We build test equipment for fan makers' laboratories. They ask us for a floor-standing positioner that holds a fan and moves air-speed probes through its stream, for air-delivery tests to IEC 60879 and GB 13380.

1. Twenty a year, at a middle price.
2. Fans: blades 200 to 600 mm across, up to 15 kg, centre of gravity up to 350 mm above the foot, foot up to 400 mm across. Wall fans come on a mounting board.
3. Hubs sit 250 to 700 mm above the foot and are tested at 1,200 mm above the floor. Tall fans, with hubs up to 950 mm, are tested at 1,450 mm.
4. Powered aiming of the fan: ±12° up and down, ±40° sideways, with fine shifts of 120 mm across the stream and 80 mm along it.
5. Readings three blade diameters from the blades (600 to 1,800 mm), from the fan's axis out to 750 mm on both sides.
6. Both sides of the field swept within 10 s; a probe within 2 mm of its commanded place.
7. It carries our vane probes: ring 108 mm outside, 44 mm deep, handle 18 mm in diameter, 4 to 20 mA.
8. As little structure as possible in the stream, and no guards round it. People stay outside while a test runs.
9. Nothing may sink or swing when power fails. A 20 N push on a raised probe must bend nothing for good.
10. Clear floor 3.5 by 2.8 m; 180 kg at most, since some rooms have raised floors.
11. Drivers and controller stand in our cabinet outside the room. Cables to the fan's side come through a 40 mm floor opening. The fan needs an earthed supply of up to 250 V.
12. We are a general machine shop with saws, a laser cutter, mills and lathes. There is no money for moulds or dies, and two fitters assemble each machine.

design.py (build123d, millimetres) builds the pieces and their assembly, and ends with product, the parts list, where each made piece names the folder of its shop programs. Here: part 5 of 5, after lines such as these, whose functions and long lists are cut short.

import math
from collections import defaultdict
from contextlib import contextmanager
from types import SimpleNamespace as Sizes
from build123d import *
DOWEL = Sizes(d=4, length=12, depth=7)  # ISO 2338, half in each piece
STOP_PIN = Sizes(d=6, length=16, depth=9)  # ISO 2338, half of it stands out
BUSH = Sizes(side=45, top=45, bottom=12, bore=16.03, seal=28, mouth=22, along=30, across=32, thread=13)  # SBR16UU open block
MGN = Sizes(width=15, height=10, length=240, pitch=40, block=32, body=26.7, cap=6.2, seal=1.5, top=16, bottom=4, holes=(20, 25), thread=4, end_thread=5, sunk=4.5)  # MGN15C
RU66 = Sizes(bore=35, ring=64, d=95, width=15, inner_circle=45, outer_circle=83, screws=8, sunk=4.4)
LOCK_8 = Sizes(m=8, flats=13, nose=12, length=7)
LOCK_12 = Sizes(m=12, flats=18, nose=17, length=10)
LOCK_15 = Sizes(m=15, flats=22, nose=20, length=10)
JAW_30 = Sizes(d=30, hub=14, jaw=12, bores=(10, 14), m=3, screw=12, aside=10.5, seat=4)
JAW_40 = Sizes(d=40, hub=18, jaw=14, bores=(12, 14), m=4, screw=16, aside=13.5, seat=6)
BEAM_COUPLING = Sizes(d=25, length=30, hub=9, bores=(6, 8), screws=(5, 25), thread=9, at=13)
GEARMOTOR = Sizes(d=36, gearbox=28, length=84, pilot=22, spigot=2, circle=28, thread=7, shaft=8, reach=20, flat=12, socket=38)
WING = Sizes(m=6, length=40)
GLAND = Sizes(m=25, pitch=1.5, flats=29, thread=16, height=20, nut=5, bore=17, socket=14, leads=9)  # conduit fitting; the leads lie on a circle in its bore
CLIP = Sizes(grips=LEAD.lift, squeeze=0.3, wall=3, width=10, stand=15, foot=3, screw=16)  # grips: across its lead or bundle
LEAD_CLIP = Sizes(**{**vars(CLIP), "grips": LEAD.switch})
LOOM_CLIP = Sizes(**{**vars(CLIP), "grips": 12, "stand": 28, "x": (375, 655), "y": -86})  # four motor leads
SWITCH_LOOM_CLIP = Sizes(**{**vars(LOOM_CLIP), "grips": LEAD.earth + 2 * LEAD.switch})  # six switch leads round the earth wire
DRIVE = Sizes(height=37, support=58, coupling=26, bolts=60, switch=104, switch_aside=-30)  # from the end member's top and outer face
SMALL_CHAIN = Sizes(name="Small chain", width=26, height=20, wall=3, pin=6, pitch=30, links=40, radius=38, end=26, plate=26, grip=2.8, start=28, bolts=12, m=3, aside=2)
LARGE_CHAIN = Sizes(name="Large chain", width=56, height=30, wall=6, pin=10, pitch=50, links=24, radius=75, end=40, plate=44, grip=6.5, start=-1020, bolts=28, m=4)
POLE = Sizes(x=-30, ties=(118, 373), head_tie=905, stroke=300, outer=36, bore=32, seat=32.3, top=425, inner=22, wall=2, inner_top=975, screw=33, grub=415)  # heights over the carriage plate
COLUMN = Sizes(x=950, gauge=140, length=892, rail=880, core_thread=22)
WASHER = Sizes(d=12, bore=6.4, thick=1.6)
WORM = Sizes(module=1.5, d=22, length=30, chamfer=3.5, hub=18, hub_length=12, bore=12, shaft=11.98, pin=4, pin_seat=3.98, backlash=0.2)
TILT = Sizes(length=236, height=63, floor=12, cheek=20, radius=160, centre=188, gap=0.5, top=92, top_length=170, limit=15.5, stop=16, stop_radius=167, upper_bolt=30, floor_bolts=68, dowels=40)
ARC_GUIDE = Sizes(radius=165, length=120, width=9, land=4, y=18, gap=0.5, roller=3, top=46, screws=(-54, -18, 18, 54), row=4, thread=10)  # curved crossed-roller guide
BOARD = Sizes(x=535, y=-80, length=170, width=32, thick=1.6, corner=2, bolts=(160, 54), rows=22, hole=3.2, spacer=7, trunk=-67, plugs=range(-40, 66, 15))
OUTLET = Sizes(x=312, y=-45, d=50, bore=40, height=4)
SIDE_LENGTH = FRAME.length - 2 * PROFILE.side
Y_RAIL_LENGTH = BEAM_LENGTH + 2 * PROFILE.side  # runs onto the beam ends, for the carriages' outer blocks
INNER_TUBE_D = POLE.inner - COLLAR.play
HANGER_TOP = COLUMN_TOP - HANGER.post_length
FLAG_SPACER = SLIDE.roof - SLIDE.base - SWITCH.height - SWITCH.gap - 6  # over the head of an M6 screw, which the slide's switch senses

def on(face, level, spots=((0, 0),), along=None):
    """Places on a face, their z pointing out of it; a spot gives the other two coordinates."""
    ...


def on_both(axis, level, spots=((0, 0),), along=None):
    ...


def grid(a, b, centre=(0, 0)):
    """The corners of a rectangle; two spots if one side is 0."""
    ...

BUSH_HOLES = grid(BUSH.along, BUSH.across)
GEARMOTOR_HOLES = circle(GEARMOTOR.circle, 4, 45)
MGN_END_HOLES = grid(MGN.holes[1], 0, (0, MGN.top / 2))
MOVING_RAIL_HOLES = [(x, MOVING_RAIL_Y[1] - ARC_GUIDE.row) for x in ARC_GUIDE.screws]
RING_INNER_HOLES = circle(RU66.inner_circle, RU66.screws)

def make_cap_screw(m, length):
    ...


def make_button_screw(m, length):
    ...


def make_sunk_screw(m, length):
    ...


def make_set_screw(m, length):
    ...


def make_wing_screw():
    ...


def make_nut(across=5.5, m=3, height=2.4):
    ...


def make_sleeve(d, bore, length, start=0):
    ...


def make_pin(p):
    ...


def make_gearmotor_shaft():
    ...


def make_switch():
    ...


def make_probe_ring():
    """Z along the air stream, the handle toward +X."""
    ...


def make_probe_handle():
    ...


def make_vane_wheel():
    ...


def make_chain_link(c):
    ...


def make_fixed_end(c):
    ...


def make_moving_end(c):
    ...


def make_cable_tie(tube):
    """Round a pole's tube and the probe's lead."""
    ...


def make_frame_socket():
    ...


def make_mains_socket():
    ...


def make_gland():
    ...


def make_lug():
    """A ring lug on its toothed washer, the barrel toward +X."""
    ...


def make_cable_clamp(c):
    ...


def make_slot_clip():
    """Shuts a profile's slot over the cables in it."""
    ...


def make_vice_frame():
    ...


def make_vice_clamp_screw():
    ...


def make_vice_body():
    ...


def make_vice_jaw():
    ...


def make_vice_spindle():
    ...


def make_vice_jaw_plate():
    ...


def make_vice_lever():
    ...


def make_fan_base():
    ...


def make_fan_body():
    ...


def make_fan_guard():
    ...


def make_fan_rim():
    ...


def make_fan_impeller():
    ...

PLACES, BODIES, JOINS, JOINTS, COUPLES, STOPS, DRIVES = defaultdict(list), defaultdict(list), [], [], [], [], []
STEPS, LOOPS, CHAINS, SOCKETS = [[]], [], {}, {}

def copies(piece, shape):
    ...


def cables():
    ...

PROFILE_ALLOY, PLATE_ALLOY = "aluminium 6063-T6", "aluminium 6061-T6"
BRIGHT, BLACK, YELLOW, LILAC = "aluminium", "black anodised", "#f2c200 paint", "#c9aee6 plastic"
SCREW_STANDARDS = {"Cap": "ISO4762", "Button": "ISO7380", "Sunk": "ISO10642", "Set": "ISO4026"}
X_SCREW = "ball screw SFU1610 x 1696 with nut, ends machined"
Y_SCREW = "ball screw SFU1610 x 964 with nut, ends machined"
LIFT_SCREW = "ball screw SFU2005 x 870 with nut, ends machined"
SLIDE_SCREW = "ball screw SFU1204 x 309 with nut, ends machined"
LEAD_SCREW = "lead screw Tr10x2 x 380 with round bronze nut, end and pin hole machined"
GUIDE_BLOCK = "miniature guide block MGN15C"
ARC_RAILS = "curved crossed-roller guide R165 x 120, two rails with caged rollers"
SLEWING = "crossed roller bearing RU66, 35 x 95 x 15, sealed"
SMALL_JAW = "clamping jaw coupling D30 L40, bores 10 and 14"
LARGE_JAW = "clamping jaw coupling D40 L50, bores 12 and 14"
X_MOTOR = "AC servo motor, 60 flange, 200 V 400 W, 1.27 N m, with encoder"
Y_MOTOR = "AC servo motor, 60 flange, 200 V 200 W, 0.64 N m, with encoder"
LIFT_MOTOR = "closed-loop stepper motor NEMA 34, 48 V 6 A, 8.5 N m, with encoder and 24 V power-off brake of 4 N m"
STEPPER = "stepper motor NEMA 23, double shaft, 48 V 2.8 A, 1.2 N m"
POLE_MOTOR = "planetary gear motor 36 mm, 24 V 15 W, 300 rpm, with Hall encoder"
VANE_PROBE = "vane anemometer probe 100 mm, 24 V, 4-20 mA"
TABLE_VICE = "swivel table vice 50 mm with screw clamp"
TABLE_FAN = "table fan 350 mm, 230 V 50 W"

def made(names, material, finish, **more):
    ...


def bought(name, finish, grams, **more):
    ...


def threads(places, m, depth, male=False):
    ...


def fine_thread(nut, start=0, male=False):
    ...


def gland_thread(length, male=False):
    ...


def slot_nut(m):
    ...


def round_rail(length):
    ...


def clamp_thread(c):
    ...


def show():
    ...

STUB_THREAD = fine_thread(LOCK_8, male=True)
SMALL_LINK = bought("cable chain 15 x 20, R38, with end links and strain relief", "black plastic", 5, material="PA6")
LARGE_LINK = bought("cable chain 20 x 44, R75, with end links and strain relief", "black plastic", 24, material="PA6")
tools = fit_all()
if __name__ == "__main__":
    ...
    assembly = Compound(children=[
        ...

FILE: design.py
        *copies("Gearmotor shaft", make_gearmotor_shaft()),  # Gearmotor shaft
        *copies("Inductive switch", make_switch()),  # Inductive switch
        *copies("Track switch", make_switch()),  # Track switch
        *copies("Spacer", make_sleeve(6, BOARD.hole, BOARD.spacer)),  # Spacer
        *copies("Flag spacer", make_sleeve(10, WASHER.bore, FLAG_SPACER)),  # Flag spacer
        *copies("Probe ring", make_probe_ring()),  # Probe ring
        *copies("Probe handle", make_probe_handle()),  # Probe handle
        *copies("Vane wheel", make_vane_wheel()),  # Vane wheel
        *copies("Wing screw", make_wing_screw()),  # Wing screw
        *copies("Small chain link", make_chain_link(SMALL_CHAIN)),  # Small chain link
        *copies("Small chain fixed end", make_fixed_end(SMALL_CHAIN)),  # Small chain fixed end
        *copies("Small chain moving end", make_moving_end(SMALL_CHAIN)),  # Small chain moving end
        *copies("Large chain link", make_chain_link(LARGE_CHAIN)),  # Large chain link
        *copies("Large chain fixed end", make_fixed_end(LARGE_CHAIN)),  # Large chain fixed end
        *copies("Large chain moving end", make_moving_end(LARGE_CHAIN)),  # Large chain moving end
        *copies("Cable tie", make_cable_tie(POLE.outer)),  # Cable tie
        *copies("Head tie", make_cable_tie(INNER_TUBE_D)),  # Head tie
        *copies("Slot clip", make_slot_clip()),  # Slot clip
        *copies("Cable clamp", make_cable_clamp(CLIP)),  # Cable clamp
        *copies("Lead clamp", make_cable_clamp(LEAD_CLIP)),  # Lead clamp
        *copies("Loom clamp", make_cable_clamp(LOOM_CLIP)),  # Loom clamp
        *copies("Switch loom clamp", make_cable_clamp(SWITCH_LOOM_CLIP)),  # Switch loom clamp
        *copies("Earth lug", make_lug()),  # Earth lug
        *copies("Floor grommet", make_sleeve(OUTLET.d, OUTLET.bore, OUTLET.height)),  # Floor grommet
        *copies("Frame socket", make_frame_socket()),  # Frame socket
        *copies("Mains socket", make_mains_socket()),  # Mains socket
        *copies("Gland", make_gland()),  # Gland
        *copies("Gland nut", make_nut(GLAND.flats + 3, GLAND.m, GLAND.nut)),  # Gland nut
        *copies("Vice frame", make_vice_frame()),  # Vice frame
        *copies("Vice body", make_vice_body()),  # Vice body
        *copies("Vice jaw", make_vice_jaw()),  # Vice jaw
        *copies("Vice jaw plate", make_vice_jaw_plate()),  # Vice jaw plate
        *copies("Vice spindle", make_vice_spindle()),  # Vice spindle
        *copies("Vice clamp screw", make_vice_clamp_screw()),  # Vice clamp screw
        *copies("Vice lever", make_vice_lever()),  # Vice lever
        *copies("Fan base", make_fan_base()),  # Fan base
        *copies("Fan body", make_fan_body()),  # Fan body
        *copies("Fan guard", make_fan_guard()),  # Fan guard
        *copies("Fan rim", make_fan_rim()),  # Fan rim
        *copies("Fan impeller", make_fan_impeller()),  # Fan impeller
        *copies("Worm pin", make_sleeve(WORM.pin, 0, WORM.hub)),  # Worm pin
        *copies("Dowel", make_pin(DOWEL)),  # Dowel
        *copies("Stop pin", make_pin(STOP_PIN)),  # Stop pin
        *copies("Washer M6", make_sleeve(WASHER.d, WASHER.bore, WASHER.thick)),  # Washer M6
        *copies("Nut M3", make_nut()),  # Nut M3
        *copies("Nut M6", make_nut(10, 6, 5.2)),  # Nut M6
        *copies("Button screw M3x5", make_button_screw(3, 5)),  # Button screw M3x5
        *copies("Button screw M3x6", make_button_screw(3, 6)),  # Button screw M3x6
        *copies("Button screw M3x10", make_button_screw(3, 10)),  # Button screw M3x10
        *copies("Button screw M3x12", make_button_screw(3, 12)),  # Button screw M3x12
        *copies("Button screw M3x14", make_button_screw(3, 14)),  # Button screw M3x14
        *copies("Button screw M4x8", make_button_screw(4, 8)),  # Button screw M4x8
        *copies("Button screw M4x10", make_button_screw(4, 10)),  # Button screw M4x10
        *copies("Button screw M5x20", make_button_screw(5, 20)),  # Button screw M5x20
        *copies("Button screw M6x10", make_button_screw(6, 10)),  # Button screw M6x10
        *copies("Button screw M6x12", make_button_screw(6, 12)),  # Button screw M6x12
        *copies("Button screw M6x16", make_button_screw(6, 16)),  # Button screw M6x16
        *copies("Button screw M6x20", make_button_screw(6, 20)),  # Button screw M6x20
        *copies("Button screw M8x16", make_button_screw(8, 16)),  # Button screw M8x16
        *copies("Cap screw M2x12", make_cap_screw(2, 12)),  # Cap screw M2x12
        *copies("Cap screw M3x12", make_cap_screw(3, 12)),  # Cap screw M3x12
        *copies("Cap screw M3x16", make_cap_screw(3, 16)),  # Cap screw M3x16
        *copies("Cap screw M4x12", make_cap_screw(4, 12)),  # Cap screw M4x12
        *copies("Cap screw M4x16", make_cap_screw(4, 16)),  # Cap screw M4x16
        *copies("Cap screw M4x18", make_cap_screw(4, 18)),  # Cap screw M4x18
        *copies("Cap screw M4x25", make_cap_screw(4, 25)),  # Cap screw M4x25
        *copies("Cap screw M4x30", make_cap_screw(4, 30)),  # Cap screw M4x30
        *copies("Cap screw M4x50", make_cap_screw(4, 50)),  # Cap screw M4x50
        *copies("Cap screw M5x12", make_cap_screw(5, 12)),  # Cap screw M5x12
        *copies("Cap screw M5x14", make_cap_screw(5, 14)),  # Cap screw M5x14
        *copies("Cap screw M5x16", make_cap_screw(5, 16)),  # Cap screw M5x16
        *copies("Cap screw M5x20", make_cap_screw(5, 20)),  # Cap screw M5x20
        *copies("Cap screw M5x30", make_cap_screw(5, 30)),  # Cap screw M5x30
        *copies("Cap screw M6x14", make_cap_screw(6, 14)),  # Cap screw M6x14
        *copies("Cap screw M6x16", make_cap_screw(6, 16)),  # Cap screw M6x16
        *copies("Cap screw M6x20", make_cap_screw(6, 20)),  # Cap screw M6x20
        *copies("Cap screw M6x25", make_cap_screw(6, 25)),  # Cap screw M6x25
        *copies("Cap screw M6x30", make_cap_screw(6, 30)),  # Cap screw M6x30
        *copies("Cap screw M6x100", make_cap_screw(6, 100)),  # Cap screw M6x100
        *copies("Cap screw M8x16", make_cap_screw(8, 16)),  # Cap screw M8x16
        *copies("Cap screw M8x20", make_cap_screw(8, 20)),  # Cap screw M8x20
        *copies("Cap screw M8x30", make_cap_screw(8, 30)),  # Cap screw M8x30
        *copies("Cap screw M8x45", make_cap_screw(8, 45)),  # Cap screw M8x45
        *copies("Cap screw M8x90", make_cap_screw(8, 90)),  # Cap screw M8x90
        *copies("Set screw M3x5", make_set_screw(3, 5)),  # Set screw M3x5
        *copies("Set screw M4x4", make_set_screw(4, 4)),  # Set screw M4x4
        *copies("Set screw M4x8", make_set_screw(4, 8)),  # Set screw M4x8
        *copies("Set screw M4x10", make_set_screw(4, 10)),  # Set screw M4x10
        *copies("Set screw M5x20", make_set_screw(5, 20)),  # Set screw M5x20
        *copies("Sunk screw M5x16", make_sunk_screw(5, 16)),  # Sunk screw M5x16
        *copies("Sunk screw M6x16", make_sunk_screw(6, 16)),  # Sunk screw M6x16
    ])

    product = {
        "name": "Fan air-delivery test positioner",
        "yearly": 20,
        "pieces": {
            **made(["Side member", "End member", "Cross member", "Beam member", "Beam end", "Beam tie", "Column", "Outer tube"], PROFILE_ALLOY, BRIGHT),
            **made(["Duct"], "PVC", "white plastic"),
            **made(["Duct lid"], "PVC", "white plastic", flexible=True),
            **made(["Inner tube", "Drive shelf", "Centre shelf", "Tail pad", "Motor plate", "Fixed support", "Tail support", "Bridge nut housing", "Bridge bumper",
                   "Switch block", "Carriage nut housing", "Bridge plate", "Riser", "Carriage plate", "Gear case", "Hanger post"], PLATE_ALLOY, BRIGHT),
            **made(["Bearing cover", "Lift bearing cover", "Chain bracket"], "mild steel S235", "zinc steel"),
            **made(["Base plate"], "mild steel S235", "#7d8594 paint"),
            **made(["Base mat"], "rubber", "black rubber"),
            **made(["Piston", "Collar"], "acetal (POM)", "black plastic"),
            **made(["Pole gear", "Pole key"], "brass C360", "brass"),
            **made(["Pole cap", "Probe clamp", "Column foot", "Top plate", "Hanger plate", "Nut bracket", "Front saddle", "Rear saddle", "Saddle tie", "Arm side", "Arm floor",
                   "Gusset", "Slide head plate", "Slide tail plate", "Tilt head plate", "Tilt tail plate", "Yaw head plate", "Yaw tail plate", "Motor bracket", "Knob",
                   "Slide base", "Slide table", "Slide nut block", "Stop post", "Tilt floor", "Tilt cheek", "Cradle", "Yaw housing", "Yaw lid", "Yaw table", "Platen"], PLATE_ALLOY, BLACK),
            **made(["Worm"], "steel C45", "steel"),
            **made(["Tilt shaft", "Yaw shaft"], "steel C45", "steel", threads=STUB_THREAD),
            **made(["Worm sector", "Worm wheel"], "phosphor bronze", "bronze"),
            **made(["Sensor board"], "FR4", "green plastic"),
            "Slot nut M3": slot_nut(3),
            "Slot nut M6": slot_nut(6),
            "Slot nut M8": slot_nut(8),
            "Corner bracket": bought("die-cast corner bracket 80 x 80, slot 8", BRIGHT, 120),
            "Angle bracket": bought("die-cast corner bracket 40 x 40, slot 8", BRIGHT, 48),
            "End cap 40": bought("profile end cap 40 x 40", "black plastic", 6, material="PA6"),
            "End cap 80": bought("profile end cap 40 x 80", "black plastic", 12, material="PA6"),
            "X rail": round_rail(SIDE_LENGTH),
            "Y rail": round_rail(Y_RAIL_LENGTH),
            "Lift rail": round_rail(COLUMN.rail),
            "Open block": bought("open ball bushing block SBR16UU with wipers and preload screws", BRIGHT, 150, threads=threads(on("+Z", BUSH.top, BUSH_HOLES), 5, BUSH.thread)),
            "Slide rail": bought("miniature guide rail MGNR15 x 240", "steel", 250),
            "Slide block": bought(GUIDE_BLOCK, "steel", 53, threads=threads(on("+Z", MGN.top, grid(*MGN.holes)), 3, MGN.thread) + threads(on_both("X", MGN.body / 2, MGN_END_HOLES), 2, MGN.end_thread)),
            "Slide block return": bought(GUIDE_BLOCK, "#1f8a5a plastic", 2),
            "Slide block seal": bought(GUIDE_BLOCK, "#d0202a plastic", 1),
            "Arc fixed rail": bought(ARC_RAILS, "steel", 160),
            "Arc moving rail": bought(ARC_RAILS, "steel", 200, threads=threads(on("+Y", ARC_GUIDE.top - TILT.centre, MOVING_RAIL_HOLES), 4, ARC_GUIDE.thread)),
            "X ball screw": bought(X_SCREW, "steel", 2400, threads=fine_thread(LOCK_12, -DRIVE.support, male=True)),
            "X ball nut": bought(X_SCREW, "steel", 220),
            "Y ball screw": bought(Y_SCREW, "steel", 1400, threads=fine_thread(LOCK_12, -DRIVE.support, male=True)),
            "Y ball nut": bought(Y_SCREW, "steel", 220),
            "Lift ball screw": bought(LIFT_SCREW, "steel", 1950, threads=fine_thread(LOCK_15, HANGER_TOP, male=True)),
            "Lift ball nut": bought(LIFT_SCREW, "steel", 350),
            "Slide ball screw": bought(SLIDE_SCREW, "steel", 240, threads=STUB_THREAD),
            "Slide ball nut": bought(SLIDE_SCREW, "steel", 110),
            "Pole screw": bought(LEAD_SCREW, "steel", 190),
            "Pole nut": bought(LEAD_SCREW, "bronze", 53),
            "Thrust washer": bought("bronze thrust washer 8 x 18 x 0.8", "bronze", 1.4),
            "Spring pin 5": bought("slotted pin ISO 8752 3 x 5", "blackened steel", 0.2),
            "Spring pin 8": bought("slotted pin ISO 8752 3 x 8", "blackened steel", 0.3),
            "Shim 22": bought("shim washer DIN 988 16 x 22 x 0.5", "steel", 1),
            "Shim 28": bought("shim washer DIN 988 20 x 28 x 0.5", "steel", 1),
            "Shim 32": bought("shim washer DIN 988 22 x 32 x 0.5", "steel", 1),
            "Shim 12": bought("shim washer DIN 988 6 x 12 x 0.5", "steel", 0.3),
            "Shim 10": bought("shim washer DIN 988 5 x 10 x 0.5", "steel", 0.2),
            "Bearing 688 outer ring": bought("BEARING 688", "steel", 3),
            "Bearing 688 inner ring": bought("BEARING 688", "steel", 1),
            "Bearing 608 outer ring": bought("BEARING 608", "steel", 9),
            "Bearing 608 inner ring": bought("BEARING 608", "steel", 3),
            "Bearing 6000 outer ring": bought("BEARING 6000", "steel", 14),
            "Bearing 6000 inner ring": bought("BEARING 6000", "steel", 5),
            "Bearing 6002 outer ring": bought("BEARING 6002", "steel", 21),
            "Bearing 6002 inner ring": bought("BEARING 6002", "steel", 9),
            "Bearing 7001 outer ring": bought("angular contact ball bearing 7001, 12 x 28 x 8", "steel", 15),
            "Bearing 7001 inner ring": bought("angular contact ball bearing 7001, 12 x 28 x 8", "steel", 6),
            "Bearing 7002 outer ring": bought("angular contact ball bearing 7002, 15 x 32 x 9", "steel", 21),
            "Bearing 7002 inner ring": bought("angular contact ball bearing 7002, 15 x 32 x 9", "steel", 9),
            "Slewing outer ring": bought(SLEWING, "steel", 390),
            "Slewing inner ring": bought(SLEWING, "steel", 230, threads=threads(on("+Z", RU66.width, RING_INNER_HOLES), 4, RU66.width)),
            "Lock nut M8": bought("shaft lock nut M8 x 1 with locking screw", "blackened steel", 5, threads=fine_thread(LOCK_8)),
            "Lock nut M12": bought("shaft lock nut M12 x 1 with locking screw", "blackened steel", 12, threads=fine_thread(LOCK_12)),
            "Lock nut M15": bought("shaft lock nut M15 x 1 with locking screw", "blackened steel", 18, threads=fine_thread(LOCK_15)),
            "Coupling 30 screw hub": bought(SMALL_JAW, BRIGHT, 30, threads=clamp_thread(JAW_30)),
            "Coupling 30 motor hub": bought(SMALL_JAW, BRIGHT, 30, threads=clamp_thread(JAW_30)),
            "Coupling 30 spider": bought(SMALL_JAW, "#c8202a plastic", 5),
            "Coupling 40 screw hub": bought(LARGE_JAW, BRIGHT, 70, threads=clamp_thread(JAW_40)),
            "Coupling 40 motor hub": bought(LARGE_JAW, BRIGHT, 70, threads=clamp_thread(JAW_40)),
            "Coupling 40 spider": bought(LARGE_JAW, "#c8202a plastic", 11),
            "Beam coupling": bought("beam coupling D25 L30, bores 6 and 8", BRIGHT, 32, threads=threads(on("+Y", BEAM_COUPLING.d / 2, [(0, z) for z in BEAM_COUPLING.screws]), 4, BEAM_COUPLING.thread)),
            "Buffer ring": bought("polyurethane buffer ring 28 x 18 x 8", "#a9802f plastic", 4, material="TPU"),
            "Buffer sleeve": bought("stepped polyurethane buffer sleeve 40/34 x 24 x 65", "black rubber", 62, material="TPU"),
            "Stop pad": {"bought": "FOOT 10x3"},
            "X servo case": bought(X_MOTOR, BRIGHT, 850),
            "X servo rotor": bought(X_MOTOR, "steel", 350),
            "X servo encoder": bought(X_MOTOR, "black plastic", 80),
            "Y servo case": bought(Y_MOTOR, BRIGHT, 600),
            "Y servo rotor": bought(Y_MOTOR, "steel", 250),
            "Y servo encoder": bought(Y_MOTOR, "black plastic", 80),
            "Lift motor case": bought(LIFT_MOTOR, "black paint", 3000),
            "Lift motor rotor": bought(LIFT_MOTOR, "steel", 1300),
            "Lift motor brake": bought(LIFT_MOTOR, "black paint", 800),
            "Stepper case": bought(STEPPER, "black paint", 500),
            "Stepper rotor": bought(STEPPER, "steel", 190),
            "Gearmotor case": bought(POLE_MOTOR, "zinc steel", 320, threads=threads(on("-Z", 0, GEARMOTOR_HOLES), 3, GEARMOTOR.thread)),
            "Gearmotor shaft": bought(POLE_MOTOR, "steel", 20),
            "Inductive switch": bought("flat inductive proximity sensor 24 V NPN, normally closed, 4 mm on steel and aluminium", "black plastic", 15),
            "Track switch": bought("flat inductive proximity sensor 24 V NPN, flush, normally open, 4 mm on all metals", "black plastic", 15),
            "Spacer": bought("spacer 6 x 3.2 x 7", BRIGHT, 0.4),
            "Flag spacer": bought("spacer 10 x 6.4 x 20", BRIGHT, 2.5),
            "Probe ring": bought(VANE_PROBE, "#23272b plastic", 110),
            "Probe handle": bought(VANE_PROBE, "#77746f plastic", 50),
            "Vane wheel": bought(VANE_PROBE, BRIGHT, 15),
            "Wing screw": bought("wing screw DIN 316 M6x40", "blackened steel", 16, threads=threads([Pos(0, 0, 0)], WING.m, WING.length, male=True)),
            "Small chain link": SMALL_LINK,
            "Small chain fixed end": SMALL_LINK,
            "Small chain moving end": SMALL_LINK,
            "Large chain link": LARGE_LINK,
            "Large chain fixed end": LARGE_LINK,
            "Large chain moving end": LARGE_LINK,
            "Cable tie": bought("cable tie 4.8 x 200", "black plastic", 1, material="PA6", flexible=True),
            "Head tie": bought("cable tie 4.8 x 120", "black plastic", 1, material="PA6", flexible=True),
            "Slot clip": bought("push-in cable clip, slot 8", "black plastic", 1, material="PA6"),
            "Cable clamp": bought("stand-off cable clamp 12", "black plastic", 3, material="PA6"),
            "Lead clamp": bought("stand-off cable clamp 3", "black plastic", 2, material="PA6"),
            "Loom clamp": bought("tall stand-off cable clamp 12", "black plastic", 4, material="PA6"),
            "Switch loom clamp": bought("tall stand-off cable clamp 9.5", "black plastic", 3, material="PA6"),
            "Earth lug": bought("earth ring lug M6 for 2.5 mm2, with toothed washer", "zinc steel", 3),
            "Floor grommet": bought("floor grommet 40", "black rubber", 6, material="rubber"),
            "Frame socket": bought("heavy-duty connector, size 16B, 72 poles and earth, 250 V 10 A, in a surface housing", "grey paint", 320),
            "Mains socket": bought("earthed surface socket 250 V 10 A with cord grip and the fan's plug", "white plastic", 160),
            "Gland": bought("conduit gland M25 x 1.5 for corrugated conduit AD 21.2, long thread", "black plastic", 18, material="PA6", threads=gland_thread(-GLAND.thread, male=True)),
            "Gland nut": bought("gland lock nut M25 x 1.5", "black plastic", 3, material="PA6", threads=gland_thread(GLAND.nut)),
            "Vice frame": bought(TABLE_VICE, YELLOW, 190, threads=threads([Pos(0, 0, -60)], 10, 18)),
            "Vice body": bought(TABLE_VICE, YELLOW, 380),
            "Vice jaw": bought(TABLE_VICE, YELLOW, 220),
            "Vice jaw plate": bought(TABLE_VICE, "steel", 30),
            "Vice spindle": bought(TABLE_VICE, "chrome", 90),
            "Vice clamp screw": bought(TABLE_VICE, "chrome", 80, threads=threads([Pos(0, 0, -12)], 10, 68, male=True)),
            "Vice lever": bought(TABLE_VICE, "blackened steel", 12),
            "Fan base": bought(TABLE_FAN, LILAC, 600, prop=True),
            "Fan body": bought(TABLE_FAN, "white plastic", 1500, prop=True),
            "Fan guard": bought(TABLE_FAN, "white paint", 450, prop=True),
            "Fan rim": bought(TABLE_FAN, LILAC, 60, prop=True),
            "Fan impeller": bought(TABLE_FAN, "#d9c3e6 plastic", 180, prop=True),
            "Worm pin": {"bought": "ISO2338 4x18"},
            "Dowel": {"bought": "ISO2338 4x12"},
            "Stop pin": {"bought": "ISO2338 6x16"},
            "Washer M6": {"bought": "ISO7089 M6"},
            "Nut M3": {"bought": "ISO4032 M3"},
            "Nut M6": {"bought": "ISO4032 M6"},
            **{name: {"bought": f"{SCREW_STANDARDS[name.split()[0]]} {name.split()[-1]}"} for name in PLACES if " screw M" in name},
        },
        "bodies": BODIES,
        # Screws and set screws go in with medium thread-locker; the shaft lock nuts have their own locking screws.
        "joins": JOINS,
        # The preload screws of the open blocks set their play to nothing. Trapezoidal screws and worms hold poles, tilt and yaw without power.
        "joints": JOINTS,
        "couples": COUPLES,
        "stops": STOPS,
        "drives": DRIVES,
        "tools": tools,
        "loops": LOOPS,
        # The cabinet outside the room holds the supplies, drivers and controller; the cables end at the frame socket and the floor grommet.
        # Guards would disturb the air stream, so the room is the guard: its door switch and the stop buttons open a contactor that cuts drives and fan.
        #   It is reset only from outside. Inside, axes move only while the button of a hold-to-run pendant is held, at 5 mm/s; the pendant has a stop button too.
        # Rails: 230 V from the mains, through a 16 A breaker, a 30 mA residual-current device and the contactor, for the servo drivers and the two motor supplies;
        #   48 V 20 A supply for the steppers; 24 V 8 A supply for the pole motors and the brake; 24 V 2 A supply, ahead of the contactor,
        #   for controller, probes and switches; 230 V from the stabilised source, through a 2 A fuse, a 30 mA residual-current device of its own,
        #   two further poles of the contactor and the power meter, for the fan's socket.
        # Earth: frame, bridge, base plate, arm and platen have a lug on bare metal and a 2.5 mm2 wire each; the slot nuts' teeth bond the anodised profiles.
        # Bridge servo (2.8 A, 8.4 A peak) and carriage servos (1.6 A, 4.8 A peak): a driver each, 4 x 0.75 power lead with earth, 6-core encoder lead;
        #   the bridge's run along the frame, the carriages' through the large chain and the duct.
        # Pole motors: a 24 V 3 A bridge each, 6 x 0.34 lead with the Hall encoder, through large chain, duct and small chain;
        #   they find zero on the lower stop, by their current.
        # Vane probes: 4-20 mA inputs, 3 x 0.25 lead the same way, coiled beside the inner tube for the pole's stroke.
        # Lift motor: closed-loop driver 48 V 8 A; its lead (4 x 1.5, encoder, 2 x 0.5 for the brake) has an in-line plug.
        #   The driver's brake output lifts the brake (24 V 0.5 A), which falls in when the stop button cuts the drives.
        #   Its current is set to 1200 N at the nut, twice the load, and it trips on 1 mm of following error if the arm meets anything.
        # Stage x, stage y, tilt and yaw steppers: a 48 V 4 A driver each, 4 x 0.5 leads through the conduit.
        # Switches, 24 V NPN to the controller's inputs, open about 5 before each stop: two each for bridge, carriages and lift on leads of their own;
        #   two each for the slides, tilt (at 15.5 degrees) and yaw (at 46) through the sensor board and its 10 x 0.14 lead in the conduit.
        #   Each stays open up to its stop, so every axis finds zero by running toward one known switch.
        "cables": cables(),
        "order": STEPS[0],
        "show": show(),
        "carries": [{"on": ["Platen-1"], "newtons": 150}],
        "spec": {"grams": 144000},
    }
